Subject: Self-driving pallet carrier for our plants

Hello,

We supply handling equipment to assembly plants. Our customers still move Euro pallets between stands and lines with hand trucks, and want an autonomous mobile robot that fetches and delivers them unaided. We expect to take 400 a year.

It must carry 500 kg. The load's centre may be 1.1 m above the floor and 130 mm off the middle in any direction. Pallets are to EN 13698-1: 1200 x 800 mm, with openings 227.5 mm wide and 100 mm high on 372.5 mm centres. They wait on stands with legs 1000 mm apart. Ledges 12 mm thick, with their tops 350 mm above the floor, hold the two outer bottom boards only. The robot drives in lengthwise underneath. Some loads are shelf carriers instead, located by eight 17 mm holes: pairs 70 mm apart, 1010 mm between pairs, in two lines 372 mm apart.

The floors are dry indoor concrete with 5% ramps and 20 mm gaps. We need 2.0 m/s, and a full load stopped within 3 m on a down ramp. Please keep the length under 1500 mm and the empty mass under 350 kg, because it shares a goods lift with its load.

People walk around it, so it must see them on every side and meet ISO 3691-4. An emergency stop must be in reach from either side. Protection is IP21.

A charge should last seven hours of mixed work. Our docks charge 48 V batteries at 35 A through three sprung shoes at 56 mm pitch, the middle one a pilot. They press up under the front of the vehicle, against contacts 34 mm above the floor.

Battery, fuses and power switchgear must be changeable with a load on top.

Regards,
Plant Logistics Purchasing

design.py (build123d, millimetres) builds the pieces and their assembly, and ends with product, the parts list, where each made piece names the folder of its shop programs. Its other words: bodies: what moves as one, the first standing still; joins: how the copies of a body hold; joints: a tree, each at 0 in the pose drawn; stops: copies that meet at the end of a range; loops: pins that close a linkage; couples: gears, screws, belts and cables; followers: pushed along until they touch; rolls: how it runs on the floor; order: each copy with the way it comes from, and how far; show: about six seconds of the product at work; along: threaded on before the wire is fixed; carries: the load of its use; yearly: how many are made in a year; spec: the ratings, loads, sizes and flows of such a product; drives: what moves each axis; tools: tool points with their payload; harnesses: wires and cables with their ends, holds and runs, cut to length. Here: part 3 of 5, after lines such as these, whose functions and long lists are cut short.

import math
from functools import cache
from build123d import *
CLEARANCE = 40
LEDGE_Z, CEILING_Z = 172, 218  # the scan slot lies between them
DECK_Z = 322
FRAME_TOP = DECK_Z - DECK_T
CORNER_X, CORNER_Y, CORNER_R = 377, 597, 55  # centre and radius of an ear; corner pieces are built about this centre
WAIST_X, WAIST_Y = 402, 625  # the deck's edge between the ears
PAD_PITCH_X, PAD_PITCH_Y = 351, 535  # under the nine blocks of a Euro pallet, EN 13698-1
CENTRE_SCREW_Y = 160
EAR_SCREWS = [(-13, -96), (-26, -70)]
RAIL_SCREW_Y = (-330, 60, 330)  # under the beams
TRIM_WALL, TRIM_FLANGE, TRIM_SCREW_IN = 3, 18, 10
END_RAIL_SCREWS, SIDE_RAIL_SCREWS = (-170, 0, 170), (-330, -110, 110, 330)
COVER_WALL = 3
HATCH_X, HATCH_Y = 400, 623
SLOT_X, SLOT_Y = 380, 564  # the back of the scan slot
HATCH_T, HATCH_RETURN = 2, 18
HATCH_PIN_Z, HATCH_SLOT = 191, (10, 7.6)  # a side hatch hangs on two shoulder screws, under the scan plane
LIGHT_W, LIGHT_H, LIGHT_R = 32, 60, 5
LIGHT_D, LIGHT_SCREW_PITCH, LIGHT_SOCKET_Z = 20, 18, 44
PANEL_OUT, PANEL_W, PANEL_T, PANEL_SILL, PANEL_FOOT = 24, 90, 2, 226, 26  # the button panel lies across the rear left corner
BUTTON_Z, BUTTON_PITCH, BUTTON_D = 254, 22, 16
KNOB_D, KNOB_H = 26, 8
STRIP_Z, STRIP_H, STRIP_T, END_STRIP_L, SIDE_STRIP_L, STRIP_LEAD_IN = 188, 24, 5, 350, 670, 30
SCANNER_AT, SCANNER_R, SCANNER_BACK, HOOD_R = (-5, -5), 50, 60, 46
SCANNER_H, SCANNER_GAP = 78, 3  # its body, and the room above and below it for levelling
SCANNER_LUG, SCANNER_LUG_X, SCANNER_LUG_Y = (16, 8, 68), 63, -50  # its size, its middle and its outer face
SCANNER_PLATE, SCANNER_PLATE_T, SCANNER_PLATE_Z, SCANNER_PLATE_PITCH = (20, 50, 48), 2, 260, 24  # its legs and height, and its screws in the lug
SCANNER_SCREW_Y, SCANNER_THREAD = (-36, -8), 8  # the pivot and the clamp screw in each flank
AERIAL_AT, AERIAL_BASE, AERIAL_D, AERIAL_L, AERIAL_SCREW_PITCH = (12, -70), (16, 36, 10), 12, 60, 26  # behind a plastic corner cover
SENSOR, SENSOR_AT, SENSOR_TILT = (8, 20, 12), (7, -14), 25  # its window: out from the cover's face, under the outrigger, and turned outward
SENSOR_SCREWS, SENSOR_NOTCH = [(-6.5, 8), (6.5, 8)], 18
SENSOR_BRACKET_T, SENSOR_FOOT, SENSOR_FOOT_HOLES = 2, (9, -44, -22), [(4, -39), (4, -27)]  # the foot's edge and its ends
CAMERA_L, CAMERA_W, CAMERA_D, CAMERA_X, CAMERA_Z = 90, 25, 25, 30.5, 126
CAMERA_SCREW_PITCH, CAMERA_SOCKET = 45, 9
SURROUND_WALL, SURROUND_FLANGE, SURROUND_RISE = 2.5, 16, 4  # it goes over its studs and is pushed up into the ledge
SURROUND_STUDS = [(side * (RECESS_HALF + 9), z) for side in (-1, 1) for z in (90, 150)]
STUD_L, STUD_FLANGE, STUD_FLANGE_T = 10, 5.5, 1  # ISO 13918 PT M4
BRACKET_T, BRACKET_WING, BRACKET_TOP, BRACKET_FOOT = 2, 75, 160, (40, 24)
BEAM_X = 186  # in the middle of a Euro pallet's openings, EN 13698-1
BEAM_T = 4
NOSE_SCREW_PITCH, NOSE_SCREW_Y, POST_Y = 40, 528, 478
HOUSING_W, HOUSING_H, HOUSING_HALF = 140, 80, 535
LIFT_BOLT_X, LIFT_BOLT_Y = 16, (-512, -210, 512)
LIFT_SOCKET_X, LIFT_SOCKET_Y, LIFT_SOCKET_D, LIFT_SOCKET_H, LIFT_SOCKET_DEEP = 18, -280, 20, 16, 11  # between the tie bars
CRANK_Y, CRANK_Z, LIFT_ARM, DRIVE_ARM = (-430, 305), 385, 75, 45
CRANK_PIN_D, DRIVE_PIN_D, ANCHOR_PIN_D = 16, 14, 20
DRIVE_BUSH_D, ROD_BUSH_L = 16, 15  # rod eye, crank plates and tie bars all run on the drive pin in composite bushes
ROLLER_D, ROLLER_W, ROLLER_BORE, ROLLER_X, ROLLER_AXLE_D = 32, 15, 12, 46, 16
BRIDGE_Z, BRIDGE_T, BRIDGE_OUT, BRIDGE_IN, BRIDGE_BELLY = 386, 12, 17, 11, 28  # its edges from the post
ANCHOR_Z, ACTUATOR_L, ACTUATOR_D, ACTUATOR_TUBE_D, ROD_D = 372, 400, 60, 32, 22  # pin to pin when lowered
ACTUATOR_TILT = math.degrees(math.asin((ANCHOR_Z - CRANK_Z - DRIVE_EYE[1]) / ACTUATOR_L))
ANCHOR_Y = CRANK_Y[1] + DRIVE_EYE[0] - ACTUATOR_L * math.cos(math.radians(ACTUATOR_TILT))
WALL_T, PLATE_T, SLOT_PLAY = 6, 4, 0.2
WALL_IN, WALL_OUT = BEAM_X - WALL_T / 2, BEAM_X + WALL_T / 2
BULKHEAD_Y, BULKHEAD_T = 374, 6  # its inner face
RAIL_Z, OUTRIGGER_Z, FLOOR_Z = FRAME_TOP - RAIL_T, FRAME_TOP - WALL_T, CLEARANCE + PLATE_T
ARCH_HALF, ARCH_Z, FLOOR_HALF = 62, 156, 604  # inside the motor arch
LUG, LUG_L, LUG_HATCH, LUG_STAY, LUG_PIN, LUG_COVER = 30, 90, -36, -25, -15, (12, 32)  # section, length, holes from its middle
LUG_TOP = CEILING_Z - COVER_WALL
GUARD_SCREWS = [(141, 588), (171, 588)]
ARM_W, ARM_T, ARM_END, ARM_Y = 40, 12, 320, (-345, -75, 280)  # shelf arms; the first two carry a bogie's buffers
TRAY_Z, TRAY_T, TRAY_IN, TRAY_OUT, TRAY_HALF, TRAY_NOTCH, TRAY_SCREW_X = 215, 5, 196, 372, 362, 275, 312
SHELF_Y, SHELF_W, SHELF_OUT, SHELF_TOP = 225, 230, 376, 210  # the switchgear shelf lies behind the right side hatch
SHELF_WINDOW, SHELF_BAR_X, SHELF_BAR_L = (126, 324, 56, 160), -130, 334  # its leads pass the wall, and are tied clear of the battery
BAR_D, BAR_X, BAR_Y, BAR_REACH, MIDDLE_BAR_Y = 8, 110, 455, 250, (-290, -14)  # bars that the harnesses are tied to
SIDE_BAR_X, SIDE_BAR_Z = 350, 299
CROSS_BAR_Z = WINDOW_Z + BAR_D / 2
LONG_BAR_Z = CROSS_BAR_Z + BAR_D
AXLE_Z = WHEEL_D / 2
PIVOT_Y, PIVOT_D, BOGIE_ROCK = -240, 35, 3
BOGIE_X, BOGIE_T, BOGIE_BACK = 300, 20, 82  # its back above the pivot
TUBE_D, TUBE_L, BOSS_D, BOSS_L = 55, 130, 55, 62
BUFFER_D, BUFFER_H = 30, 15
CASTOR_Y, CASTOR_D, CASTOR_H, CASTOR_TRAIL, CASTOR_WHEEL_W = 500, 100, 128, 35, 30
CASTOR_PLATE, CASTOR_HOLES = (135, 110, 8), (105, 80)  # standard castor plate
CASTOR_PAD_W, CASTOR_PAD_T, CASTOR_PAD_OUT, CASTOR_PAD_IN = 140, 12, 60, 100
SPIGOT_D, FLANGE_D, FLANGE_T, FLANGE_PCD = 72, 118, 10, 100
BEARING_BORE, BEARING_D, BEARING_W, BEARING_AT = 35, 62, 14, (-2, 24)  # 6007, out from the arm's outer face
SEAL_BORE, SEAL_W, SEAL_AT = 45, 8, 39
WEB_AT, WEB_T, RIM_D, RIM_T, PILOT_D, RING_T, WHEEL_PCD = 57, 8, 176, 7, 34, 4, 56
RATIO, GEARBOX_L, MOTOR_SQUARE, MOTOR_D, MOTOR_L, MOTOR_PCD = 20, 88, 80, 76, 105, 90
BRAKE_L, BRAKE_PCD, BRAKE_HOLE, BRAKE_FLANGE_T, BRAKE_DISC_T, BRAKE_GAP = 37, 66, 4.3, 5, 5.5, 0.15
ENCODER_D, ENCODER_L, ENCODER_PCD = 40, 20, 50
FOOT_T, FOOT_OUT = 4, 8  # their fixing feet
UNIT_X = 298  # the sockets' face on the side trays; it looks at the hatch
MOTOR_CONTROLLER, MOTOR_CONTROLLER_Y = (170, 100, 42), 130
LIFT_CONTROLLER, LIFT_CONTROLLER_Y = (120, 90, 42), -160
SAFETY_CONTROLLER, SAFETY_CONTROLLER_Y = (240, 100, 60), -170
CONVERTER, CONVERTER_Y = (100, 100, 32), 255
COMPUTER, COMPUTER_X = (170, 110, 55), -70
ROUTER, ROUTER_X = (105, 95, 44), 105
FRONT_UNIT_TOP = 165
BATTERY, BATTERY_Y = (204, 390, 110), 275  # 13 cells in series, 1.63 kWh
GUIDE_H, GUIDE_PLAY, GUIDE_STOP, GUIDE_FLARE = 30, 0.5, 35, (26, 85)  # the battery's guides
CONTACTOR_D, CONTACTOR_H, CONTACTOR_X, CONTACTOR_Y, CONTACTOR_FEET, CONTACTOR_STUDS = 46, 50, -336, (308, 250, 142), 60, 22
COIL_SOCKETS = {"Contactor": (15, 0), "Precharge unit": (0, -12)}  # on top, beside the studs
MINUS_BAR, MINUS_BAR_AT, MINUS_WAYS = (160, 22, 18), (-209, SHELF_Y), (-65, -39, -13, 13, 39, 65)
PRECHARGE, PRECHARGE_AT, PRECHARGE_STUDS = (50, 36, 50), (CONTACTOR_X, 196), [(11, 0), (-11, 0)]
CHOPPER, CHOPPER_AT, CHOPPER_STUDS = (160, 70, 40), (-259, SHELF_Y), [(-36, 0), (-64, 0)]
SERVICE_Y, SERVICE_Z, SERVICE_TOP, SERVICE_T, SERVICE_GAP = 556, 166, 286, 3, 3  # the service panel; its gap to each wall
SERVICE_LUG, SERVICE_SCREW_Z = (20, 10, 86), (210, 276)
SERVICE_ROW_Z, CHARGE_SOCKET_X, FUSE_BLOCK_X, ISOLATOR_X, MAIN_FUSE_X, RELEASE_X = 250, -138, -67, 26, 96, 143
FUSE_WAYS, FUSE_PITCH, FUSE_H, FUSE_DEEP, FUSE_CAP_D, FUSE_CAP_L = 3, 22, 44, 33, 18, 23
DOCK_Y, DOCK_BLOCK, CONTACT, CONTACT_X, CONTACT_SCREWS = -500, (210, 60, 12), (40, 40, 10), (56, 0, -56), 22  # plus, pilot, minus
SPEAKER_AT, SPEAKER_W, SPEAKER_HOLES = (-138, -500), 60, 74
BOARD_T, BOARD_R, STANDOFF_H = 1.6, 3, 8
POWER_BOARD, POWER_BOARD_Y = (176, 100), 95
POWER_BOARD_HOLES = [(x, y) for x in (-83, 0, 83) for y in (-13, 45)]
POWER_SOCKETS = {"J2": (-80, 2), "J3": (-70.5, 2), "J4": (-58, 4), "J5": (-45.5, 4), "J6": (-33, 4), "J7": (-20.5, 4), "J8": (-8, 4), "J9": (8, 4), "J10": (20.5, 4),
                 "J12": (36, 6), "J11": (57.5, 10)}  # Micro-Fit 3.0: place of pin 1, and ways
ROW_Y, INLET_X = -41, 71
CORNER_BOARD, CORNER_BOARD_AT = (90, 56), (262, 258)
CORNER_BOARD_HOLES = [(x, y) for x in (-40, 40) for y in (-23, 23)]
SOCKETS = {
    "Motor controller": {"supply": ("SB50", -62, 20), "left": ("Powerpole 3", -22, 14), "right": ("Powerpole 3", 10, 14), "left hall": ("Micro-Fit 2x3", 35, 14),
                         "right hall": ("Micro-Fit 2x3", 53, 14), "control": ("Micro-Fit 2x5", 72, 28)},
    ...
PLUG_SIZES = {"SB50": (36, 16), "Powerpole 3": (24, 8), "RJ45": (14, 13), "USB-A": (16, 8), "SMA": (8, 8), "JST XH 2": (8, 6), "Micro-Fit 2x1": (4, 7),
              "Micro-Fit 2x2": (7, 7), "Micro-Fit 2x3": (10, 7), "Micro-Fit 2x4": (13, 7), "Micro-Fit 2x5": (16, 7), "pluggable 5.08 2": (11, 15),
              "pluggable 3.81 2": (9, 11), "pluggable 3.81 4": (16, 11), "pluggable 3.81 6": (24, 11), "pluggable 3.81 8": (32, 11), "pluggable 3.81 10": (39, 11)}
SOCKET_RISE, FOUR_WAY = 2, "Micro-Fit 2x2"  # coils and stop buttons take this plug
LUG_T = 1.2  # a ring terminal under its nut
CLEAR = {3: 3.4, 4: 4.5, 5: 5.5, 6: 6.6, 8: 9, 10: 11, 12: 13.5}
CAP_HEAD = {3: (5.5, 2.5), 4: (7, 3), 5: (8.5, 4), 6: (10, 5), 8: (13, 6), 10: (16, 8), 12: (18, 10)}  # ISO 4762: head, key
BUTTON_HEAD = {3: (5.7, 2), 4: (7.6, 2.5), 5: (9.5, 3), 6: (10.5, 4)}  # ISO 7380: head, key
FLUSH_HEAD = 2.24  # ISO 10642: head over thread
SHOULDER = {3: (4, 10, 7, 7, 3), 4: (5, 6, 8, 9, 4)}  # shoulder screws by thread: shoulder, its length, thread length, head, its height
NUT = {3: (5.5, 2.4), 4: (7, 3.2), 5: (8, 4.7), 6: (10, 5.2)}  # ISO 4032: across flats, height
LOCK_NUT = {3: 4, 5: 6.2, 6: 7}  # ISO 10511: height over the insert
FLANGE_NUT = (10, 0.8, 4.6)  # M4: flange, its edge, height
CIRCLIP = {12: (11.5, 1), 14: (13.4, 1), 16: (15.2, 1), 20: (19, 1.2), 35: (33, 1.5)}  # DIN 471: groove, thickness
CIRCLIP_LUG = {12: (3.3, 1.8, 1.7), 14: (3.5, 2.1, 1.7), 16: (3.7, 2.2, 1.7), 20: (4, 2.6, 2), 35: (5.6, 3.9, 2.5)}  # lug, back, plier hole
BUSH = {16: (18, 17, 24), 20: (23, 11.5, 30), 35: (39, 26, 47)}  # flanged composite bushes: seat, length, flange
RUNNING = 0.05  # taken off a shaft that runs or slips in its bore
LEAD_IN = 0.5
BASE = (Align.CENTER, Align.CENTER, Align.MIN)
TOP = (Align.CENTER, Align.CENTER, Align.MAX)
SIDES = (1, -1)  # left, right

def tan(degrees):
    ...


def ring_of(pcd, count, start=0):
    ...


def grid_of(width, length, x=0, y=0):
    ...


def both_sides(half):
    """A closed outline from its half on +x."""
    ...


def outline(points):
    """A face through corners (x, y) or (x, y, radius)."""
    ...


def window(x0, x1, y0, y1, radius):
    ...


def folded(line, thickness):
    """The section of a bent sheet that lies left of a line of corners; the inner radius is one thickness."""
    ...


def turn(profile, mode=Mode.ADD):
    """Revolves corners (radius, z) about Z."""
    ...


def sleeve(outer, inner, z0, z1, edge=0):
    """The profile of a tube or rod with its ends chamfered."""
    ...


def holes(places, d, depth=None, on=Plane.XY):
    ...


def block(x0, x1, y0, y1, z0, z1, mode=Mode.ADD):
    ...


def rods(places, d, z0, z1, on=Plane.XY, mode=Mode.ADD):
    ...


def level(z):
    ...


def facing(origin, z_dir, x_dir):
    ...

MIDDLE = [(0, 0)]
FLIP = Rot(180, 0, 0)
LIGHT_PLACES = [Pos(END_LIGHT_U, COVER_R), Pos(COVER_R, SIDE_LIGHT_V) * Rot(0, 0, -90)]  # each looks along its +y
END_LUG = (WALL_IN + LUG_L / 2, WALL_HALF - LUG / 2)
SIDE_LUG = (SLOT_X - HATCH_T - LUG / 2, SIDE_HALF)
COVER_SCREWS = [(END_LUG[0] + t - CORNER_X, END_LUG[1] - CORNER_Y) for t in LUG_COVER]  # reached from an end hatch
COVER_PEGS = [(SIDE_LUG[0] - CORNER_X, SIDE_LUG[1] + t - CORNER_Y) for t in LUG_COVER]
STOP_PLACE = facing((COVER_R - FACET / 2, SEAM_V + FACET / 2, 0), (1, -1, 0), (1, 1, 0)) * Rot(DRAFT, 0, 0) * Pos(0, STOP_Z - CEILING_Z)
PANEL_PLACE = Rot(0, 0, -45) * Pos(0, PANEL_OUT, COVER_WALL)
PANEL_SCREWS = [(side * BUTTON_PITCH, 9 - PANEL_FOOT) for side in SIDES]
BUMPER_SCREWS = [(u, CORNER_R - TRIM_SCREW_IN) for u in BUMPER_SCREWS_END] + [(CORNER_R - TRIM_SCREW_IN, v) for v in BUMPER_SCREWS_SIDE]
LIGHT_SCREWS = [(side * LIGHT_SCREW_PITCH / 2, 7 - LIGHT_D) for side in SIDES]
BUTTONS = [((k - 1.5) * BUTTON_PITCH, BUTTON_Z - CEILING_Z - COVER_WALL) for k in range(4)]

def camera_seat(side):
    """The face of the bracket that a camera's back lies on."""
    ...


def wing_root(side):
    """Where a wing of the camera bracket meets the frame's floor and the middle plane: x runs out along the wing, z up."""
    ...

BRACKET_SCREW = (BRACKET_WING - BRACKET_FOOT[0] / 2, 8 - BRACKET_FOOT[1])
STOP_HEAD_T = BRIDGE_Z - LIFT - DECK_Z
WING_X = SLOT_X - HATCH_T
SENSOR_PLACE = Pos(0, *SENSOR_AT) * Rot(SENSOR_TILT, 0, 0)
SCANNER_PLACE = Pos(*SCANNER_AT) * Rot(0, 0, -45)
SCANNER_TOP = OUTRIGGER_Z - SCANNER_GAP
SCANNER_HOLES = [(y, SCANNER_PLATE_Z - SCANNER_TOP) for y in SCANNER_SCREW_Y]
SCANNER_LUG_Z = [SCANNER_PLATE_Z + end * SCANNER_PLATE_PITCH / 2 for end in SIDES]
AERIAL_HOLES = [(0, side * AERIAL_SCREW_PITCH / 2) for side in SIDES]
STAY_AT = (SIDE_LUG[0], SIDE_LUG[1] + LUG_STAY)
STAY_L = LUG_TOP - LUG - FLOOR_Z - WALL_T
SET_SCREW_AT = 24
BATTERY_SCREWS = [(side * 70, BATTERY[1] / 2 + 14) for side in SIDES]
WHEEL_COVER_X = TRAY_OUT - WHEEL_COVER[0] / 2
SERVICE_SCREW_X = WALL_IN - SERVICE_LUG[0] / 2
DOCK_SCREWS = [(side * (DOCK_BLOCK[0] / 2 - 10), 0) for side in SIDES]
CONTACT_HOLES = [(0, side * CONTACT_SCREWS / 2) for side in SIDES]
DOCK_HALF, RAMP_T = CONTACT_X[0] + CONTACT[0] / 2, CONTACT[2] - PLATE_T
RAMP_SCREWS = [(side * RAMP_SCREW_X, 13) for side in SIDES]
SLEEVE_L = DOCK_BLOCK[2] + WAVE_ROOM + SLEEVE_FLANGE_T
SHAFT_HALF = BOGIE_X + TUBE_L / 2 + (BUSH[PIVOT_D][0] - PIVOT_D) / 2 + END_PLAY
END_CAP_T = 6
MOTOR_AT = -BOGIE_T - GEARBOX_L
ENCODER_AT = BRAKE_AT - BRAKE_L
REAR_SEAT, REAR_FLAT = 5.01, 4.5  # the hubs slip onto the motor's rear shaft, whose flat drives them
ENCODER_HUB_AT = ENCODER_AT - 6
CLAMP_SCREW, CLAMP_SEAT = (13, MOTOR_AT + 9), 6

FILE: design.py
def make_castor_tread():
    r, w = CASTOR_D / 2, CASTOR_WHEEL_W / 2
    with BuildPart() as tread:
        turn([(r - 9, -w), (r, -w, 3), (r, w, 3), (r - 9, w)])
    return tread.part


def make_rubber_buffer():
    with BuildPart() as buffer:
        turn([(0, -BUFFER_H), (BUFFER_D / 2, -BUFFER_H, 1), (BUFFER_D / 2, 0), (4, 0), (4, 10), (0, 10)])
    return buffer.part


# ======== Boards, sensors, lights and bought electric units

def board(size, places):
    with BuildPart() as laminate:
        with BuildSketch():
            RectangleRounded(*size, BOARD_R)
        extrude(amount=BOARD_T)
        holes(places, 3.2)
    return laminate.part


def make_power_board():
    pegs = [(x - offset, ROW_Y - 4.32) for x, ways in POWER_SOCKETS.values() for offset in {2: [0], 4: [1.5], 6: [3], 10: [2.16, 9.86]}[ways]]  # Micro-Fit 3.0
    with BuildPart() as laminate:
        add(board(POWER_BOARD, POWER_BOARD_HOLES))
        holes(pegs, 3)
    return laminate.part


def make_corner_board():
    return board(CORNER_BOARD, CORNER_BOARD_HOLES)


SCANNER_SOCKETS = [(side * 16, -37) for side in SIDES]


def make_scanner_body():
    """It hangs from z = 0 and looks along +y."""
    with BuildPart() as body:
        extrude(outline(both_sides([(SCANNER_R, -SCANNER_BACK, 8), (SCANNER_R, SCANNER_R, SCANNER_R - 0.5)])), -SCANNER_H)
        rods(SCANNER_SOCKETS, 16, SCANNER_BACK, SCANNER_BACK + SOCKET_RISE, Plane.XZ)
        for side in SIDES:
            rods(SCANNER_HOLES, 5, side * SCANNER_R, side * (SCANNER_R - SCANNER_THREAD), Plane.YZ, Mode.SUBTRACT)
    return body.part


def make_scanner_hood():
    low = LEDGE_Z + SCANNER_GAP - SCANNER_TOP
    with BuildPart() as hood:
        turn([(0, low), (HOOD_R, low), (HOOD_R, low + 4), (HOOD_R - 12, low + 5), (HOOD_R - 3, -SCANNER_H - 6), (HOOD_R, -SCANNER_H - 6), (HOOD_R, -SCANNER_H), (0, -SCANNER_H)])
    return hood.part


LENSES = [(0, y) for y in (-29, 0, 29)]


def make_depth_camera():
    with BuildPart() as camera:
        with BuildSketch():
            SlotOverall(CAMERA_L, CAMERA_W, rotation=90)
        extrude(amount=CAMERA_D)
        holes(LENSES, 12, 3, level(CAMERA_D))
        holes([(0, side * CAMERA_SCREW_PITCH / 2) for side in SIDES], 3, 6)
        block(-4.5, 4.5, CAMERA_SOCKET - 1.6, CAMERA_SOCKET + 1.6, 0, 7, Mode.SUBTRACT)
    return camera.part


def make_camera_lens():
    with BuildPart() as lens:
        turn([(0, -3), (6, -3), (6, 1.5, 3), (0, 1.5)])
    return lens.part


def make_signal_light():
    """It stands on the cover's floor, with its lens in the cover's face, y = 0."""
    with BuildPart() as light:
        extrude(Plane.XZ.offset(-1.5) * window(-LIGHT_W / 2, LIGHT_W / 2, 1, 1 + LIGHT_H, LIGHT_R), 6)
        fillet(light.edges().group_by(Axis.Y)[-1], 1)
        block(-LIGHT_W / 2 - 2, LIGHT_W / 2 + 2, -LIGHT_D, -4, 0, LIGHT_H + 3)
        rods([(0, LIGHT_SOCKET_Z)], 12, LIGHT_D, LIGHT_D + SOCKET_RISE, Plane.XZ)
        holes(LIGHT_SCREWS, 3, 8)
    return light.part


def make_proximity_sensor():
    """Its windows lie on z = 0 and look along -z, at the floor 120 outside the bumper."""
    width, length, height = SENSOR
    with BuildPart() as sensor:
        extrude(Plane.YZ * window(-length / 2, length / 2, 0, height, 1), width / 2, both=True)
        holes([(0, side * 3.5) for side in SIDES], 5, 1, Plane(FLIP))
        holes(SENSOR_SCREWS, CLEAR[3], on=Plane.YZ)
    return sensor.part


def make_aerial():
    """It hangs under an outrigger, which is its ground plane."""
    width, length, height = AERIAL_BASE
    with BuildPart() as aerial:
        with BuildSketch():
            SlotOverall(length, width, rotation=90)
        extrude(amount=-height)
        turn([(0, 0), (AERIAL_D / 2, 0), (AERIAL_D / 2, -AERIAL_L, 4), (0, -AERIAL_L)])
        holes(AERIAL_HOLES, CLEAR[3])
    return aerial.part


def opal_bar(length):
    extrude(Plane.YZ * outline([(0, -STRIP_H / 2), (STRIP_T, -STRIP_H / 2, 3), (STRIP_T, STRIP_H / 2, 3), (0, STRIP_H / 2)]), length / 2, both=True)


def make_light_diffuser():
    with BuildPart() as diffuser:
        opal_bar(END_STRIP_L)
    return diffuser.part


def light_strip(length):
    with BuildPart() as strip:
        opal_bar(length)
        rods([(STRIP_LEAD_IN - length / 2, 0)], 12, 0, 2 * HATCH_T, Plane.XZ)
    return strip.part


def make_end_light_strip():
    return light_strip(END_STRIP_L)


def make_side_light_strip():
    return light_strip(SIDE_STRIP_L)


def plug_socket(plug, mouth):
    """A shroud with its contacts on a face of a bought unit; the plug comes out along the z of that place."""
    w, h = PLUG_SIZES[plug]
    with Locations(mouth):
        Box(w + 3, h + 3, 2 * SOCKET_RISE)
        Box(w + 0.6, h + 0.6, 10, mode=Mode.SUBTRACT)
        with Locations((0, 0, SOCKET_RISE - 1)):
            Box(w - 2, 1.5, 7, align=TOP)


STOP_DEEP = 47


def make_stop_button_body():
    with BuildPart() as body:
        turn([(0, -13), (11, -13), (11, 0), (14.75, 0), (14.75, 11, 1.2), (9.15, 11), (9.15, 5), (0, 5)])
    return body.part


def make_stop_button_head():
    with BuildPart() as head:
        turn([(0, 5), (9.15, 5), (9.15, 18), (15, 18, 1.5), (15, 34, 8), (0, 34)])
    return head.part


def make_stop_button_contacts():
    """Both channels end in one four-way socket."""
    with BuildPart() as contacts:
        rods(MIDDLE, 28, -13, -19)
        block(-10, 10, -19, 19, -STOP_DEEP, -19)
        plug_socket(FOUR_WAY, Pos(0, 0, -STOP_DEEP) * FLIP)
    return contacts.part


def make_panel_nut(thread, outer, height):
    with BuildPart() as nut:
        with BuildSketch():
            RegularPolygon(outer / 2, 12)
            Circle(thread / 2, mode=Mode.SUBTRACT)
        extrude(amount=-height)
    return nut.part


def make_push_button():
    with BuildPart() as button:
        turn([(0, -30), (BUTTON_D / 2, -30), (BUTTON_D / 2, 0), (9, 0), (9, 1), (8, 2), (6.5, 2), (6.5, 1.2), (6, 1.2), (6, 3, 1), (0, 3)])
    return button.part


def make_key_switch():
    with BuildPart() as switch:
        turn([(0, -30), (BUTTON_D / 2, -30), (BUTTON_D / 2, 0), (9, 0), (9, 2), (7.5, 4), (0, 4)])
        block(-0.8, 0.8, -4, 4, 0, 4, Mode.SUBTRACT)
    return switch.part


def make_brake_release():
    with BuildPart() as switch:
        turn([(0, -30), (BUTTON_D / 2, -30), (BUTTON_D / 2, 0), (10, 0), (10, 5), (0, 5)])
        block(-2.5, 2.5, -9, 9, 5, 18)
    return switch.part


ISOLATOR_DEEP = 36
ISOLATOR_STUDS = dict(zip(("battery in", "charge in", "battery out", "charge out"), grid_of(28, 28)))


def make_isolator_body():
    """It lies behind the panel, whose face is z = 0."""
    with BuildPart() as body:
        extrude(Pos(0, 0, -SERVICE_T) * window(-34, 34, -28, 28, 6), SERVICE_T - ISOLATOR_DEEP)
        rods(MIDDLE, 22, -SERVICE_T, 9)
        rods(MIDDLE, 6, 9, 21)
        rods(ISOLATOR_STUDS.values(), 6, -ISOLATOR_DEEP, -ISOLATOR_DEEP - 12)
    return body.part


def make_isolator_knob():
    with BuildPart() as knob:
        turn([(0, 9), (20, 9), (20, 14, 2), (0, 14)])
        extrude(Pos(0, 0, 14) * window(-5, 5, -24, 24, 4), 16)
        holes(MIDDLE, 5.9, 22)  # pushed onto the switch's knurled spindle
    return knob.part


def make_charge_socket():
    with BuildPart() as socket:
        turn([(0, -34), (16, -34), (16, 0), (21, 0), (21, 4), (17, 4), (17, 18), (14, 18), (14, 2), (12, 2), (12, 16), (0, 16)])
        holes([(-6, 0), (6, 0)], 5, 14, level(16))  # its contacts are live, so they are sunk
        holes([(-2.5, 8), (2.5, 8)], 2.5, 14, level(16))  # the charger's plug bridges these pilot contacts
    return socket.part


def feet_of(size):
    length, depth, _ = size
    return grid_of(length + 2 * FOOT_OUT, depth - 24) if depth > 60 else [(side * (length / 2 + FOOT_OUT), 0) for side in (-1, 1)]


def cased(size, sockets=(), fins=0, studs=()):
    """A bought unit on a base with feet at both ends, its sockets toward -y."""
    length, depth, height = size
    with BuildPart() as unit:
        with BuildSketch():
            RectangleRounded(length + 4 * FOOT_OUT - 2, depth, 3)
        extrude(amount=FOOT_T)
        with BuildSketch():
            RectangleRounded(length, depth, 3)
        extrude(amount=height)
        if fins:
            with Locations((0, 0, height)), GridLocations((length - 10) / fins, 0, fins, 1):
                Box(5, depth, 8, mode=Mode.SUBTRACT)
        for plug, x, z in sockets:
            plug_socket(plug, Pos(x, -depth / 2, z) * Rot(90, 0, 0))
        if studs:
            rods(studs, 6, height, height + 12)
        holes(feet_of(size), CLEAR[4])
    return unit.part


def make_motor_controller():
    return cased(MOTOR_CONTROLLER, SOCKETS["Motor controller"].values(), fins=16)


def make_lift_controller():
    return cased(LIFT_CONTROLLER, SOCKETS["Lift controller"].values(), fins=11)


def make_safety_controller():
    return cased(SAFETY_CONTROLLER, SOCKETS["Safety controller"].values(), fins=6)


def make_converter():
    return cased(CONVERTER, SOCKETS["Converter"].values(), fins=9)


def make_computer():
    return cased(COMPUTER, SOCKETS["Computer"].values(), fins=16)


def make_router():
    return cased(ROUTER, SOCKETS["Router"].values())


MINUS_STUDS = [(x, 0) for x in MINUS_WAYS]


def fuse_row(count):
    return [((k - (count - 1) / 2) * FUSE_PITCH, 0) for k in range(count)]


def fuse_inserts(ways):
    return grid_of((ways + 1) * FUSE_PITCH - 12, FUSE_H - 12)[1:3]


def fuse_holder(ways):
    """It lies on the panel's back, z = 0, with a stud for each fuse and one for their feed. Its screw caps reach through the panel."""
    with BuildPart() as holder:
        with BuildSketch():
            RectangleRounded((ways + 1) * FUSE_PITCH, FUSE_H, 3)
        extrude(amount=FUSE_DEEP)
        rods(fuse_row(ways + 1), 6, FUSE_DEEP, FUSE_DEEP + 12)
        rods(fuse_row(ways), FUSE_CAP_D, 0, -FUSE_CAP_L)
        chamfer(holder.edges().group_by(Axis.Z)[0], 1)
        with Locations((0, 0, -FUSE_CAP_L)), Locations(*fuse_row(ways)):
            Box(2, FUSE_CAP_D - 6, 5, mode=Mode.SUBTRACT)
        holes(fuse_inserts(ways), 4, 9)
    return holder.part


def make_fuse_block():
    return fuse_holder(FUSE_WAYS)


def make_main_fuse():
    return fuse_holder(1)


def make_terminal_cap():
    """It is pushed over a terminal's nut and stud."""
    with BuildPart() as cap:
        turn([(0, 0), (7, 0), (7, 13, 3), (0, 13)])
        key_socket(NUT[6][0], 11.5, 11.5)
    return cap.part


def make_minus_bar():
    return cased(MINUS_BAR, studs=MINUS_STUDS)


def make_precharge_unit():
    with BuildPart() as unit:
        add(cased(PRECHARGE, studs=PRECHARGE_STUDS))
        plug_socket(FOUR_WAY, Pos(*COIL_SOCKETS["Precharge unit"], PRECHARGE[2]))
    return unit.part


def make_brake_chopper():
    return cased(CHOPPER, studs=CHOPPER_STUDS)


def make_lift_socket():
    """An M17 circular socket, screwed into the deck rail's top, z = 0."""
    with BuildPart() as socket:
        with BuildSketch():
            RegularPolygon(LIFT_SOCKET_D / 2 + 1, 6, major_radius=False)
        extrude(amount=4)
        rods(MIDDLE, LIFT_SOCKET_D, -LIFT_SOCKET_DEEP, 0)
        turn([(0, 0), (8.5, 0), (8.5, LIFT_SOCKET_H), (7, LIFT_SOCKET_H), (7, 6), (6, 6), (6, LIFT_SOCKET_H - 1), (0, LIFT_SOCKET_H - 1)])
    return socket.part


def make_contactor():
    with BuildPart() as contactor:
        with BuildSketch():
            SlotCenterToCenter(CONTACTOR_FEET, 14, rotation=90)
        extrude(amount=FOOT_T)
        turn([(0, 0), (CONTACTOR_D / 2, 0), (CONTACTOR_D / 2, CONTACTOR_H, 2), (0, CONTACTOR_H)])
        rods(ring_of(CONTACTOR_STUDS, 2, 90), 6, CONTACTOR_H, CONTACTOR_H + 12)
        plug_socket(FOUR_WAY, Pos(*COIL_SOCKETS["Contactor"], CONTACTOR_H))
        holes(ring_of(CONTACTOR_FEET, 2, 90), CLEAR[4])
    return contactor.part


def make_speaker():
    """It sounds down through holes in the floor."""
    r = SPEAKER_W / 2
    with BuildPart() as speaker:
        with BuildSketch():
            SlotCenterToCenter(SPEAKER_HOLES, 14, rotation=90)
        extrude(amount=FOOT_T)
        turn([(0, 0), (r, 0), (r, FOOT_T), (16, 16), (22, 16), (22, 30), (0, 30)])
        turn([(0, 0), (r - 4, 0), (8, 11), (0, 11)], Mode.SUBTRACT)
        holes(ring_of(SPEAKER_HOLES, 2, 90), CLEAR[4])
    return speaker.part


BATTERY_SOCKET, BATTERY_DATA_X = (40, BATTERY[1] / 2 + 14, 45), 2


def make_battery():
    """With a bevelled nose, and on its rear end a fixing lip, a handle, and upright sockets for power and for its management board."""
    w, l, h = BATTERY
    x, y, z = BATTERY_SOCKET
    with BuildPart() as battery:
        extrude(Plane.XZ * window(-w / 2, w / 2, 0, h, 6), l / 2, both=True)
        chamfer(battery.edges().group_by(Axis.Y)[0], 4)
        block(-85, 85, l / 2, l / 2 + 26, 0, FOOT_T)
        block(BATTERY_DATA_X - 10, x + 21, l / 2, y + 11, FOOT_T, z)
        block(x - 18.2, x + 18.2, y - 8.3, y + 8.3, z - 15, z, Mode.SUBTRACT)
        block(x - 16, x + 16, y - 1, y + 1, z - 15, z - 1)  # contacts
        rods([(BATTERY_DATA_X, y)], 12, z - 10, z, mode=Mode.SUBTRACT)
        rods([(BATTERY_DATA_X, y)], 8, z - 10, z - 1)
        extrude(Pos(0, l / 2, 30) * folded([(-10, 0), (-10, 34), (-58, 34), (-58, 0)], 4), 16)
        with BuildSketch():
            with Locations(*BATTERY_SCREWS):
                SlotCenterToCenter(3 * GUIDE_PLAY, CLEAR[5])
        extrude(amount=FOOT_T, mode=Mode.SUBTRACT)
    return battery.part


# ======== Standard parts

def key_socket(key, top, depth):
    with BuildSketch(level(top), mode=Mode.PRIVATE) as hexagon:
        RegularPolygon(key / 2, 6, major_radius=False)
    extrude(hexagon.sketch, -depth, mode=Mode.SUBTRACT)


def shank(d, length):
    return [(0, -length), (d / 2 - 0.1 * d, -length), (d / 2, 0.1 * d - length)]


@cache
def make_cap_screw(d, length):
    head, key = CAP_HEAD[d]
    with BuildPart() as screw:
        turn([*shank(d, length), (d / 2, 0), (head / 2, 0), (head / 2, 0.9 * d), (head / 2 - 0.1 * d, d), (0, d)])
        key_socket(key, d, 0.55 * d)
    return screw.part

@cache
def make_button_screw(d, length):
    head, key = BUTTON_HEAD[d]
    with BuildPart() as screw:
        turn([*shank(d, length), (d / 2, 0), (head / 2, 0), (head / 2, 0.1 * d), (0.38 * head, 0.36 * d), (0.62 * key, 0.55 * d), (0, 0.55 * d)])
        key_socket(key, 0.55 * d, 0.33 * d)
    return screw.part


@cache
def make_flush_screw(d, length):
    with BuildPart() as screw:
        turn([*shank(d, length), (d / 2, -(FLUSH_HEAD - 1) * d / 2), (FLUSH_HEAD * d / 2, 0), (0, 0)])
        key_socket(BUTTON_HEAD[d][1], 0, 0.44 * d)
    return screw.part


def make_shoulder_screw(d):
    """Its shoulder seats on z = 0."""
    shoulder, length, threaded, head, height = SHOULDER[d]
    with BuildPart() as screw:
        turn([*shank(d, threaded), (d / 2, 0), (shoulder / 2, 0), (shoulder / 2, length), (head / 2, length), (head / 2, length + height - LEAD_IN),
              (head / 2 - LEAD_IN, length + height), (0, length + height)])
        key_socket(BUTTON_HEAD[d][1], length + height, height / 2)
    return screw.part


def make_set_screw(d, length):
    with BuildPart() as screw:
        turn([*shank(d, length), (d / 2, 0), (0, 0)])
        key_socket(d / 2, 0, d / 2)
    return screw.part


def make_nut(d):
    flats, height = NUT[d]
    with BuildPart() as nut:
        with BuildSketch():
            RegularPolygon(flats / 2, 6, major_radius=False)
            Circle(d / 2, mode=Mode.SUBTRACT)
        extrude(amount=height)
    return nut.part


def make_lock_nut(d):
    flats, height = NUT[d]
    with BuildPart() as nut:
        add(make_nut(d))
        turn([(d / 2, height), (0.47 * flats, height), (0.4 * flats, LOCK_NUT[d]), (d / 2, LOCK_NUT[d])])
    return nut.part


def make_surround_nut():
    flange, edge, height = FLANGE_NUT
    with BuildPart() as nut:
        with BuildSketch():
            RegularPolygon(NUT[4][0] / 2, 6, major_radius=False)
        extrude(amount=height)
        turn([(0, 0), (flange / 2, 0), (flange / 2, edge), (0, edge + flange / 2 * tan(20))])
        holes(MIDDLE, 4)
    return nut.part


def make_washer(outside, bore, thickness):
    with BuildPart() as washer:
        turn(sleeve(outside, bore, 0, thickness))
    return washer.part


def make_weld_stud():
    with BuildPart() as stud:
        Cylinder(STUD_FLANGE / 2, STUD_FLANGE_T, align=BASE)
        Cylinder(2, STUD_L, align=BASE)
    return stud.part


def make_standoff():
    with BuildPart() as standoff:
        with BuildSketch():
            RegularPolygon(NUT[3][0] / 2, 6, major_radius=False)
        extrude(amount=STANDOFF_H)
        Cylinder(1.5, PLATE_T, align=TOP)
        holes(MIDDLE, 3, 6, level(STANDOFF_H))
    return standoff.part


def make_hatch_knob():
    with BuildPart() as knob:
        turn([*shank(6, 12), (3, 0), (KNOB_D / 2, 0), (KNOB_D / 2, KNOB_H, 2), (0, KNOB_H)])
    return knob.part


def make_circlip(d):
    (groove, thick), (lug, back, hole) = CIRCLIP[d], CIRCLIP_LUG[d]
    with BuildPart() as clip:
        with BuildSketch():
            with Locations((0, 0.2 * back)):
                Circle(groove / 2 + 0.8 * back)
            Rectangle(2.8 * lug, d, align=(Align.CENTER, Align.MAX))
            Circle(groove / 2 + lug, mode=Mode.INTERSECT)
            Circle(groove / 2, mode=Mode.SUBTRACT)
            Rectangle(0.8 * lug, d, align=(Align.CENTER, Align.MAX), mode=Mode.SUBTRACT)
        extrude(amount=thick)
        holes([(side * 0.9 * lug, -math.sqrt((groove / 2 + lug / 2) ** 2 - (0.9 * lug) ** 2)) for side in SIDES], hole)
    return clip.part


def make_flanged_bush(d):
    seat, length, flange = BUSH[d]
    wall = (seat - d) / 2
    with BuildPart() as bush:
        turn([(d / 2, wall - length), (seat / 2 - 0.3, wall - length), (seat / 2, wall - length + 0.8), (seat / 2, 0), (flange / 2, 0), (flange / 2, wall), (d / 2, wall)])
    return bush.part


def make_wrapped_bush(length):
    with BuildPart() as bush:
        turn(sleeve(DRIVE_BUSH_D, DRIVE_PIN_D, 0, length, 0.2))
    return bush.part


# ======== Where the copies stand

def each(*levels):
    """Every place of the last list within every place of the lists before it."""
    places = [Location()]
    for inner in levels:
        places = [outer * (p if isinstance(p, Location) else Pos(*p)) for outer in places for p in (inner if isinstance(inner, list) else [inner])]
    return places


def up(z):
    return Pos(0, 0, z)


def across(x, y, z, side=1):
    """A place whose z points along the robot's x, and whose x and y are the robot's y and z."""
    return facing((x, y, z), (side, 0, 0), (0, side, 0))


def reflected(place):
    plane = Plane(place)
    flip = lambda v: Vector(-v.X, v.Y, v.Z)
    return facing(flip(plane.origin), flip(plane.z_dir), -flip(plane.x_dir))


def in_corners(places, z=0):
    """Places given for the rear left corner, in all four: rear left, rear right, front right, front left."""
    return [corner * up(z) * (reflected(p) if k % 2 else p) for k, corner in enumerate(CORNERS) for p in each(places)]


def on_tray(side, size, y):
    return Pos(side * (UNIT_X - size[1] / 2), y, TRAY_Z + TRAY_T) * Rot(0, 0, side * 90)


def on_front_bulkhead(size, x):
    return facing((x, -BULKHEAD_Y - BULKHEAD_T, FRONT_UNIT_TOP - size[1] / 2), (0, -1, 0), (-1, 0, 0))


def on_service_panel(x, z=SERVICE_ROW_Z):
    return facing((x, SERVICE_Y, z), (0, 1, 0), (-1, 0, 0))


def foot_screws(*units):
    return [place for unit in units for place in each(AT[unit], up(FOOT_T), feet_of(UNIT_SIZES[unit]))]


def pair(reach):
    """Two places on an axis, that far from its middle and looking outward."""
    return [up(reach), FLIP * up(reach)]


ENDS = [Rot(0, 0, 0), Rot(0, 0, 180)]  # rear, front
FLANKS = [Rot(0, 0, -90), Rot(0, 0, 90)]  # left, right
CORNERS = each(ENDS, [(CORNER_X, CORNER_Y), (-CORNER_X, CORNER_Y)])
BEAMS = [Pos(side * BEAM_X, 0) for side in SIDES]
CRANKS = each(BEAMS, [across(0, y, CRANK_Z) for y in CRANK_Y])
ANCHORS = each(BEAMS, across(0, ANCHOR_Y, ANCHOR_Z))
ACTUATORS = each(BEAMS, Pos(0, ANCHOR_Y, ANCHOR_Z) * Rot(-90 - ACTUATOR_TILT, 0, 0))
ROLLERS = each(CRANKS, (LIFT_ARM, 0), pair(ROLLER_X))
BOGIES = [across(side * BOGIE_X, PIVOT_Y, AXLE_Z) for side in SIDES]
DRIVES = [Pos(side * (BOGIE_X + BOGIE_T / 2), 0, AXLE_Z) * Rot(0, side * 90, 0) for side in SIDES]
CASTORS = [Pos(side * BOGIE_X, end * CASTOR_Y) for end in (-1, 1) for side in SIDES]
CASTOR_WHEELS = each(CASTORS, [across(side * (CASTOR_WHEEL_W / 2 + 3), CASTOR_TRAIL, CASTOR_D / 2) for side in SIDES])
STAYS = each(ENDS, [(side * STAY_AT[0], STAY_AT[1], FLOOR_Z + WALL_T) for side in SIDES])
PIVOT = across(0, PIVOT_Y, AXLE_Z)
SERVICE = Plane.XZ.offset(SERVICE_T - SERVICE_Y).location
RAMP = Pos(0, DOCK_Y - CONTACT[1] / 2 - 1, CLEARANCE) * FLIP
FRONT = ENDS[1] * Pos(0, HATCH_Y)
PANEL = CORNERS[0] * up(CEILING_Z) * PANEL_PLACE
PANEL_BUTTONS = each(PANEL, [facing((x, 0, z), (0, 1, 0), (-1, 0, 0)) for x, z in BUTTONS])
STOPS = in_corners(STOP_PLACE, CEILING_Z)
SCANNERS = in_corners(SCANNER_PLACE, SCANNER_TOP)[1::2]
SCANNER_LUGS = each(in_corners(SCANNER_PLACE)[1::2], [(side * SCANNER_LUG_X, SCANNER_LUG_Y) for side in SIDES])
AERIALS = each(CORNERS[0::2], (*AERIAL_AT, OUTRIGGER_Z))
SENSOR_BRACKETS = in_corners(LIGHT_PLACES, OUTRIGGER_Z)
CONTACT_BOLTS = each([(x, DOCK_Y, FLOOR_Z) for x in CONTACT_X], CONTACT_HOLES)
CAMERAS = [FRONT * camera_seat(1), FRONT * camera_seat(-1) * Rot(0, 0, 180)]
UNIT_SIZES = {"Motor controller": MOTOR_CONTROLLER, "Lift controller": LIFT_CONTROLLER, "Safety controller": SAFETY_CONTROLLER, "Converter": CONVERTER, "Computer": COMPUTER,
              "Router": ROUTER, "Minus bar": MINUS_BAR, "Precharge unit": PRECHARGE, "Brake chopper": CHOPPER}
TERMINALS = {"Minus bar": (MINUS_BAR[2], MINUS_STUDS), "Contactor": (CONTACTOR_H, ring_of(CONTACTOR_STUDS, 2, 90)), "Brake chopper": (CHOPPER[2], CHOPPER_STUDS),
             "Precharge unit": (PRECHARGE[2], PRECHARGE_STUDS), "Fuse block": (FUSE_DEEP, fuse_row(FUSE_WAYS + 1)), "Main fuse": (FUSE_DEEP, fuse_row(2))}
STACKED_RINGS = {("Contactor-2", 0): 3, ("Contactor-2", 1): 2, ("Precharge unit-1", 0): 2, ("Minus bar-1", 1): 2, "charge in": 2}  # studs with more than one ring
DOCK_TERMINALS = {"plus": 1, "pilot": 4, "minus": 5, "pilot return": 6}  # the contact sleeves that carry a ring

AT = {
    # Frame
    "Floor": [Location()],
    **{name: [across(side * BEAM_X - WALL_T / 2, 0, 0) for side in SIDES] for name in ("Side wall", "Front edging", "Middle edging", "Rear edging")},
    "Front bulkhead": [Plane.XZ.offset(BULKHEAD_Y).location],
    "Rear bulkhead": [Plane.XZ.offset(-BULKHEAD_Y - BULKHEAD_T).location],
    "Deck rail": each(BEAMS, up(RAIL_Z)),
    "Cross member": each(ENDS, (0, CENTRE_SCREW_Y, RAIL_Z)),
    "Bumper outrigger": each(CORNERS[0::2], up(OUTRIGGER_Z)),
    "Scanner outrigger": each(CORNERS[1::2], up(OUTRIGGER_Z)),
    "Cover lug": each(ENDS, up(LUG_TOP - LUG / 2), [Pos(*END_LUG), Pos(-END_LUG[0], END_LUG[1]) * Rot(0, 0, 180), *[Pos(side * SIDE_LUG[0], SIDE_LUG[1]) * Rot(0, 0, 90) for side in SIDES]]),
    "Shelf arm": [Pos(side * WALL_OUT, y, TRAY_Z) * Rot(0, 0, 90 - side * 90) for side in SIDES for y in ARM_Y],
    "Rear castor pad": [CASTORS[2] * up(CASTOR_H), CASTORS[3] * up(CASTOR_H + CASTOR_PAD_T) * Rot(0, 180, 0)],
    "Gusset": [across(side * BOGIE_X - WALL_T / 2, BULKHEAD_Y + BULKHEAD_T, CASTOR_H + CASTOR_PAD_T) for side in SIDES],
    "Pivot boss": [across(side * WALL_OUT, PIVOT_Y, AXLE_Z, side) for side in SIDES],
    "Battery guide": each((0, BATTERY_Y, FLOOR_Z + GUIDE_H / 2), [Location(), Rot(0, 180, 0)]),
    "Service lug": [Pos(side * SERVICE_SCREW_X, SERVICE_Y - SERVICE_T - SERVICE_LUG[1] / 2, SERVICE_TOP) for side in SIDES],
    "Scanner lug": each(SCANNER_LUGS, (0, -SCANNER_LUG[1] / 2, OUTRIGGER_Z)),
    "Switchgear shelf": [Pos(-WALL_OUT, SHELF_Y, CLEARANCE)],
    "Long cable bar": [Pos(side * BAR_X, 0, LONG_BAR_Z) * Rot(90, 0, 0) for side in SIDES],
    "Cross cable bar": each(ENDS, across(0, BAR_Y, CROSS_BAR_Z)),
    "Middle cable bar": [across(0, y, CROSS_BAR_Z) for y in MIDDLE_BAR_Y],
    "Side cable bar": [Pos(SIDE_BAR_X, 0, SIDE_BAR_Z) * Rot(90, 0, 0)],
    "Shelf cable bar": [Pos(SHELF_BAR_X, BULKHEAD_Y - SHELF_BAR_L / 2, ARCH_Z + PLATE_T + BAR_D / 2) * Rot(90, 0, 0)],
    "Shelf edging": [across(-WALL_OUT, 0, 0)],
    "Supply edging": [Plane.XZ.offset(-BULKHEAD_Y - BULKHEAD_T).location],
    "Wing edging": each(ENDS, Plane.XZ.offset(-BULKHEAD_Y - BULKHEAD_T).location),
    "Bar edging": each(ENDS, Plane.XZ.offset(-BULKHEAD_Y - BULKHEAD_T).location, [(side * BAR_X, 0) for side in SIDES]),
    "Corner guard": each(ENDS, [up(FLOOR_Z), up(FLOOR_Z + WALL_T) * Rot(0, 180, 0)]),
    "Guard screw": each(ENDS, [(side * x, y, CLEARANCE) for side in SIDES for x, y in GUARD_SCREWS], FLIP),
    "Guard stay": STAYS,
    "Stay foot screw": each(STAYS, up(-WALL_T), FLIP),
    "Stay top screw": each(STAYS, up(STAY_L + LUG)),
    # Bogies, drives and castors
    "Rubber buffer": [Pos(side * BOGIE_X, y, TRAY_Z - ARM_T) for side in SIDES for y in ARM_Y[:2]],
    "Pivot shaft": [PIVOT],
    "Pivot cap": each(PIVOT, pair(SHAFT_HALF)),
    "Pivot screw": each(PIVOT, pair(SHAFT_HALF + END_CAP_T)),
    "Shaft set screw": [Pos(side * (WALL_OUT + SET_SCREW_AT), PIVOT_Y, AXLE_Z - (PIVOT_D - RUNNING) / 2 - 10) * FLIP for side in SIDES],
    "Bogie arm": each(BOGIES, up(-BOGIE_T / 2)),
    "Pivot tube": BOGIES,
    "Pivot bush": each(BOGIES, pair(TUBE_L / 2)),
    "Front castor pad": each(CASTORS[:2], up(CASTOR_H)),
    **{name: DRIVES for name in ("Bearing housing", "Wheel axle", "Wheel hub", "Wheel tread", "Drive key", "Gearbox housing", "Gearbox carrier", "Gearbox sun", "Motor housing",
                                 "Motor stator", "Motor rotor", "Brake flange", "Brake body", "Brake disc", "Brake dust ring", "Encoder case", "Encoder disc")},
    **{name: each(DRIVES, [up(z) for z in BEARING_AT]) for name in ("Wheel bearing outer", "Wheel bearing inner")},
    "Shaft seal": each(DRIVES, up(SEAL_AT)),
    "Axle circlip": each(DRIVES, up(BEARING_AT[0] - CIRCLIP[BEARING_BORE][1])),
    "Wheel ring": each(DRIVES, up(WEB_AT + WEB_T)),
    "Wheel screw": each(DRIVES, up(WEB_AT + WEB_T + RING_T), ring_of(WHEEL_PCD, 6)),
    "Housing screw": each(DRIVES, up(FLANGE_T), ring_of(FLANGE_PCD, 4, 45)),
    "Gearbox screw": each(DRIVES, up(-BOGIE_T - FLANGE_T), ring_of(FLANGE_PCD, 4), FLIP),
    "Motor screw": each(DRIVES, up(MOTOR_AT - 8), ring_of(MOTOR_PCD, 4, 45), FLIP),
    "Clamp screw": each(DRIVES, Plane.XZ.offset(CLAMP_SEAT).location, CLAMP_SCREW),
    "Brake screw": each(DRIVES, up(ENCODER_AT), ring_of(BRAKE_PCD, 3, 90), FLIP),
    "Encoder screw": each(DRIVES, up(ENCODER_AT - 3), ring_of(ENCODER_PCD, 2), FLIP),
    "Encoder set screw": each(DRIVES, across(REAR_FLAT + 4, 0, ENCODER_HUB_AT)),
    "Castor plate": CASTORS,
    "Castor fork": CASTORS,
    "Castor centre": CASTOR_WHEELS,
    "Castor tread": CASTOR_WHEELS,
    "Castor screw": each(CASTORS, up(CASTOR_H - CASTOR_PLATE[2]), grid_of(*CASTOR_HOLES), FLIP),
    # Supply and controls
    "Battery": [Pos(0, BATTERY_Y, FLOOR_Z)],
    "Battery screw": each((0, BATTERY_Y, FLOOR_Z + FOOT_T), BATTERY_SCREWS),
    "Control tray": [up(TRAY_Z)],
    "Drive tray": [ENDS[1] * up(TRAY_Z)],
    "Tray screw": [Pos(side * TRAY_SCREW_X, y, TRAY_Z + TRAY_T) for side in SIDES for y in ARM_Y],
    "Wheel cover": each(ENDS, (WHEEL_COVER_X, 0, TRAY_Z + TRAY_T)),
    "Safety controller": [on_tray(1, SAFETY_CONTROLLER, SAFETY_CONTROLLER_Y)],
    "Converter": [on_tray(1, CONVERTER, CONVERTER_Y)],
    "Power board": [on_tray(1, POWER_BOARD, POWER_BOARD_Y) * up(STANDOFF_H)],
    "Motor controller": [on_tray(-1, MOTOR_CONTROLLER, MOTOR_CONTROLLER_Y)],
    "Lift controller": [on_tray(-1, LIFT_CONTROLLER, LIFT_CONTROLLER_Y)],
    "Computer": [on_front_bulkhead(COMPUTER, COMPUTER_X)],
    "Router": [on_front_bulkhead(ROUTER, ROUTER_X)],
    "Contactor": [Pos(CONTACTOR_X, y, FLOOR_Z) * Rot(0, 0, -90) for y in CONTACTOR_Y],
    "Minus bar": [Pos(*MINUS_BAR_AT, FLOOR_Z) * Rot(0, 0, 90)],
    "Precharge unit": [Pos(*PRECHARGE_AT, FLOOR_Z)],
    "Brake chopper": [Pos(*CHOPPER_AT, FLOOR_Z) * Rot(0, 0, -90)],
    "Service panel": [SERVICE],
    "Service panel screw": [on_service_panel(side * SERVICE_SCREW_X, z) for side in SIDES for z in SERVICE_SCREW_Z],
    "Fuse block": [SERVICE * Pos(FUSE_BLOCK_X, SERVICE_ROW_Z)],
    "Main fuse": [SERVICE * Pos(MAIN_FUSE_X, SERVICE_ROW_Z)],
    **{name: [on_service_panel(ISOLATOR_X)] for name in ("Isolator body", "Isolator knob")},
    "Isolator nut": [on_service_panel(ISOLATOR_X) * FLIP],
    "Charge socket": [on_service_panel(CHARGE_SOCKET_X)],
    "Charge socket nut": [on_service_panel(CHARGE_SOCKET_X) * up(-SERVICE_T)],
    "Brake release": [on_service_panel(RELEASE_X)],
    "Brake release nut": [on_service_panel(RELEASE_X) * up(-SERVICE_T)],
    "Dock block": [Pos(0, DOCK_Y, FLOOR_Z)],
    "Dock screw": each((0, DOCK_Y, FLOOR_Z + DOCK_BLOCK[2]), DOCK_SCREWS),
    "Dock contact": [Pos(x, DOCK_Y, FLOOR_Z) * FLIP for x in CONTACT_X],
    "Contact screw": each(CONTACT_BOLTS, up(-CONTACT[2]), FLIP),
    "Contact sleeve": CONTACT_BOLTS,
    "Sleeve washer": each(CONTACT_BOLTS, up(DOCK_BLOCK[2])),
    "Contact washer": [place * up(SLEEVE_L + LUG_T * (n in DOCK_TERMINALS.values())) for n, place in enumerate(CONTACT_BOLTS, 1)],
    "Dock ramp": [RAMP],
    "Ramp screw": each(RAMP, up(RAMP_T), RAMP_SCREWS),
    "Lift socket": [Pos(side * (BEAM_X - LIFT_SOCKET_X), LIFT_SOCKET_Y, FRAME_TOP) for side in SIDES],
    "Aerial": AERIALS,
    "Aerial screw": each(AERIALS, up(-AERIAL_BASE[2]), AERIAL_HOLES, FLIP),
    "Speaker": [Pos(*SPEAKER_AT, FLOOR_Z)],
    "Speaker screw": each((*SPEAKER_AT, FLOOR_Z + FOOT_T), ring_of(SPEAKER_HOLES, 2, 90)),
    "Corner board": each(ENDS, [facing((side * CORNER_BOARD_AT[0], BULKHEAD_Y + BULKHEAD_T + STANDOFF_H, CORNER_BOARD_AT[1]), (0, 1, 0), (-1, 0, 0)) for side in SIDES]),
    # Sensors, lights and buttons
    "Scanner body": SCANNERS,
    "Scanner hood": SCANNERS,
    "Scanner plate": each(SCANNERS, (0, SCANNER_LUG_Y, SCANNER_PLATE_Z - SCANNER_TOP), [Location(), Rot(0, 180, 0)], (SCANNER_R, 0)),
    "Scanner plate washer": each(SCANNER_LUGS, [(0, SCANNER_PLATE_T, z) for z in SCANNER_LUG_Z], Rot(-90, 0, 0)),
    "Scanner washer": each(SCANNERS, [across(0, y, z) for y, z in SCANNER_HOLES], pair(SCANNER_R + SCANNER_PLATE_T)),
    "Camera bracket": [FRONT],
    "Bracket screw": each(FRONT, [wing_root(side).location * Pos(BRACKET_SCREW[0], side * BRACKET_SCREW[1], BRACKET_T) for side in SIDES]),
    "Depth camera": CAMERAS,
    "Camera lens": each(CAMERAS, up(CAMERA_D), LENSES),
    "Camera screw": each(CAMERAS, [(0, side * CAMERA_SCREW_PITCH / 2, -BRACKET_T) for side in SIDES], FLIP),
    "Signal light": in_corners(LIGHT_PLACES, CEILING_Z + COVER_WALL),
    "Light screw": each(in_corners(LIGHT_PLACES, CEILING_Z), LIGHT_SCREWS, FLIP),
    "Sensor bracket": SENSOR_BRACKETS,
    "Sensor bracket screw": each(SENSOR_BRACKETS, up(-SENSOR_BRACKET_T), SENSOR_FOOT_HOLES, FLIP),
    "Proximity sensor": each(SENSOR_BRACKETS, SENSOR_PLACE),
    "Sensor screw": each(SENSOR_BRACKETS, SENSOR_PLACE, [across(SENSOR[0] / 2, y, z) for y, z in SENSOR_SCREWS]),
    **{name: STOPS for name in ("Stop button body", "Stop button head", "Stop button contacts")},
    "Stop button nut": each(STOPS, up(-COVER_WALL)),
    "Button panel": [PANEL],
    "Panel screw": each(PANEL, up(-COVER_WALL), PANEL_SCREWS, FLIP),
    "Panel nut": each(PANEL, up(PANEL_T), PANEL_SCREWS),
    "Push button": PANEL_BUTTONS[:3],
    "Key switch": PANEL_BUTTONS[3:],
    "Button nut": each(PANEL_BUTTONS, up(-PANEL_T)),
    "End light strip": [Pos(0, SERVICE_Y, STRIP_Z), ENDS[1] * Pos(0, SLOT_Y, STRIP_Z)],
    "Light diffuser": [Pos(0, SLOT_Y, STRIP_Z)],
    "Side light strip": each(FLANKS, (0, SLOT_X, STRIP_Z)),
    # Covers and deck
    "Corner skirt": each(CORNERS[0::2], up(LEDGE_Z)),
    "Scanner skirt": each(CORNERS[1::2], up(LEDGE_Z)),
    "Panel cover": [CORNERS[0] * up(CEILING_Z)],
    "Corner cover": [CORNERS[2] * up(CEILING_Z)],
    "Scanner cover": each(CORNERS[1::2], up(CEILING_Z)),
    "Cover screw": in_corners(COVER_SCREWS, CEILING_Z + COVER_WALL),
    "Cover peg": in_corners(COVER_PEGS, LUG_TOP),
    "Front hatch": [FRONT],
    "Rear hatch": [Pos(0, HATCH_Y)],
    "Side hatch": each(FLANKS, (0, HATCH_X)),
    "Hatch knob": each(ENDS, [(side * (END_LUG[0] + LUG_HATCH), SLOT_Y, LUG_TOP - LUG / 2) for side in SIDES], Rot(-90, 0, 0)),
    "Hatch screw": each(FLANKS, [(side * (SIDE_LUG[1] + LUG_HATCH), SLOT_X, LUG_TOP - LUG / 2) for side in SIDES], Rot(-90, 0, 0)),
    "Hatch pin": each(FLANKS, [(side * (SIDE_LUG[1] + LUG_PIN), WING_X, HATCH_PIN_Z) for side in SIDES], Rot(-90, 0, 0)),
    "Camera surround": [FRONT],
    "Surround stud": each(FRONT, Plane.XZ.offset(HATCH_T).location, SURROUND_STUDS),
    "Surround nut": each(FRONT, Plane.XZ.offset(HATCH_T + SURROUND_WALL).location, SURROUND_STUDS),
    "Deck": [up(FRAME_TOP)],
    "Deck screw": each(ENDS, (0, CENTRE_SCREW_Y, DECK_Z)) + in_corners(EAR_SCREWS, DECK_Z) + each(BEAMS, [(LIFT_BOLT_X, y, DECK_Z) for y in RAIL_SCREW_Y]),
    "Grip pad": [Pos(i * PAD_PITCH_X, j * PAD_PITCH_Y, DECK_Z) for i in (-1, 0, 1) for j in (-1, 0, 1)],
    "Corner bumper": each(CORNERS[0::2], up(DECK_Z)),
    "Scanner bumper": each(CORNERS[1::2], up(DECK_Z)),
    "End rail": each(ENDS, (0, WAIST_Y, DECK_Z)),
    "Side rail": each(FLANKS, (0, WAIST_X, DECK_Z)),
    "Trim screw": each(in_corners(BUMPER_SCREWS) + each(ENDS, [(x, WAIST_Y - TRIM_SCREW_IN) for x in END_RAIL_SCREWS])
                       + each(FLANKS, [(x, WAIST_X - TRIM_SCREW_IN) for x in SIDE_RAIL_SCREWS]), up(FRAME_TOP - TRIM_WALL), FLIP),
    # Lift
    "Beam housing": each(BEAMS, up(DECK_Z)),
    "Housing end": each(BEAMS, ENDS, (0, HOUSING_HALF, DECK_Z + BEAM_T)),
    "Guide bridge": each(BEAMS, ENDS, (0, POST_Y, BRIDGE_Z)),
    "Guide bush": each(BEAMS, ENDS, (0, POST_Y, BRIDGE_Z + BRIDGE_T)),
    "Guide post": each(BEAMS, ENDS, (0, POST_Y, DECK_Z + STOP_HEAD_T)),
    "Post stop": each(BEAMS, ENDS, (0, POST_Y, DECK_Z)),
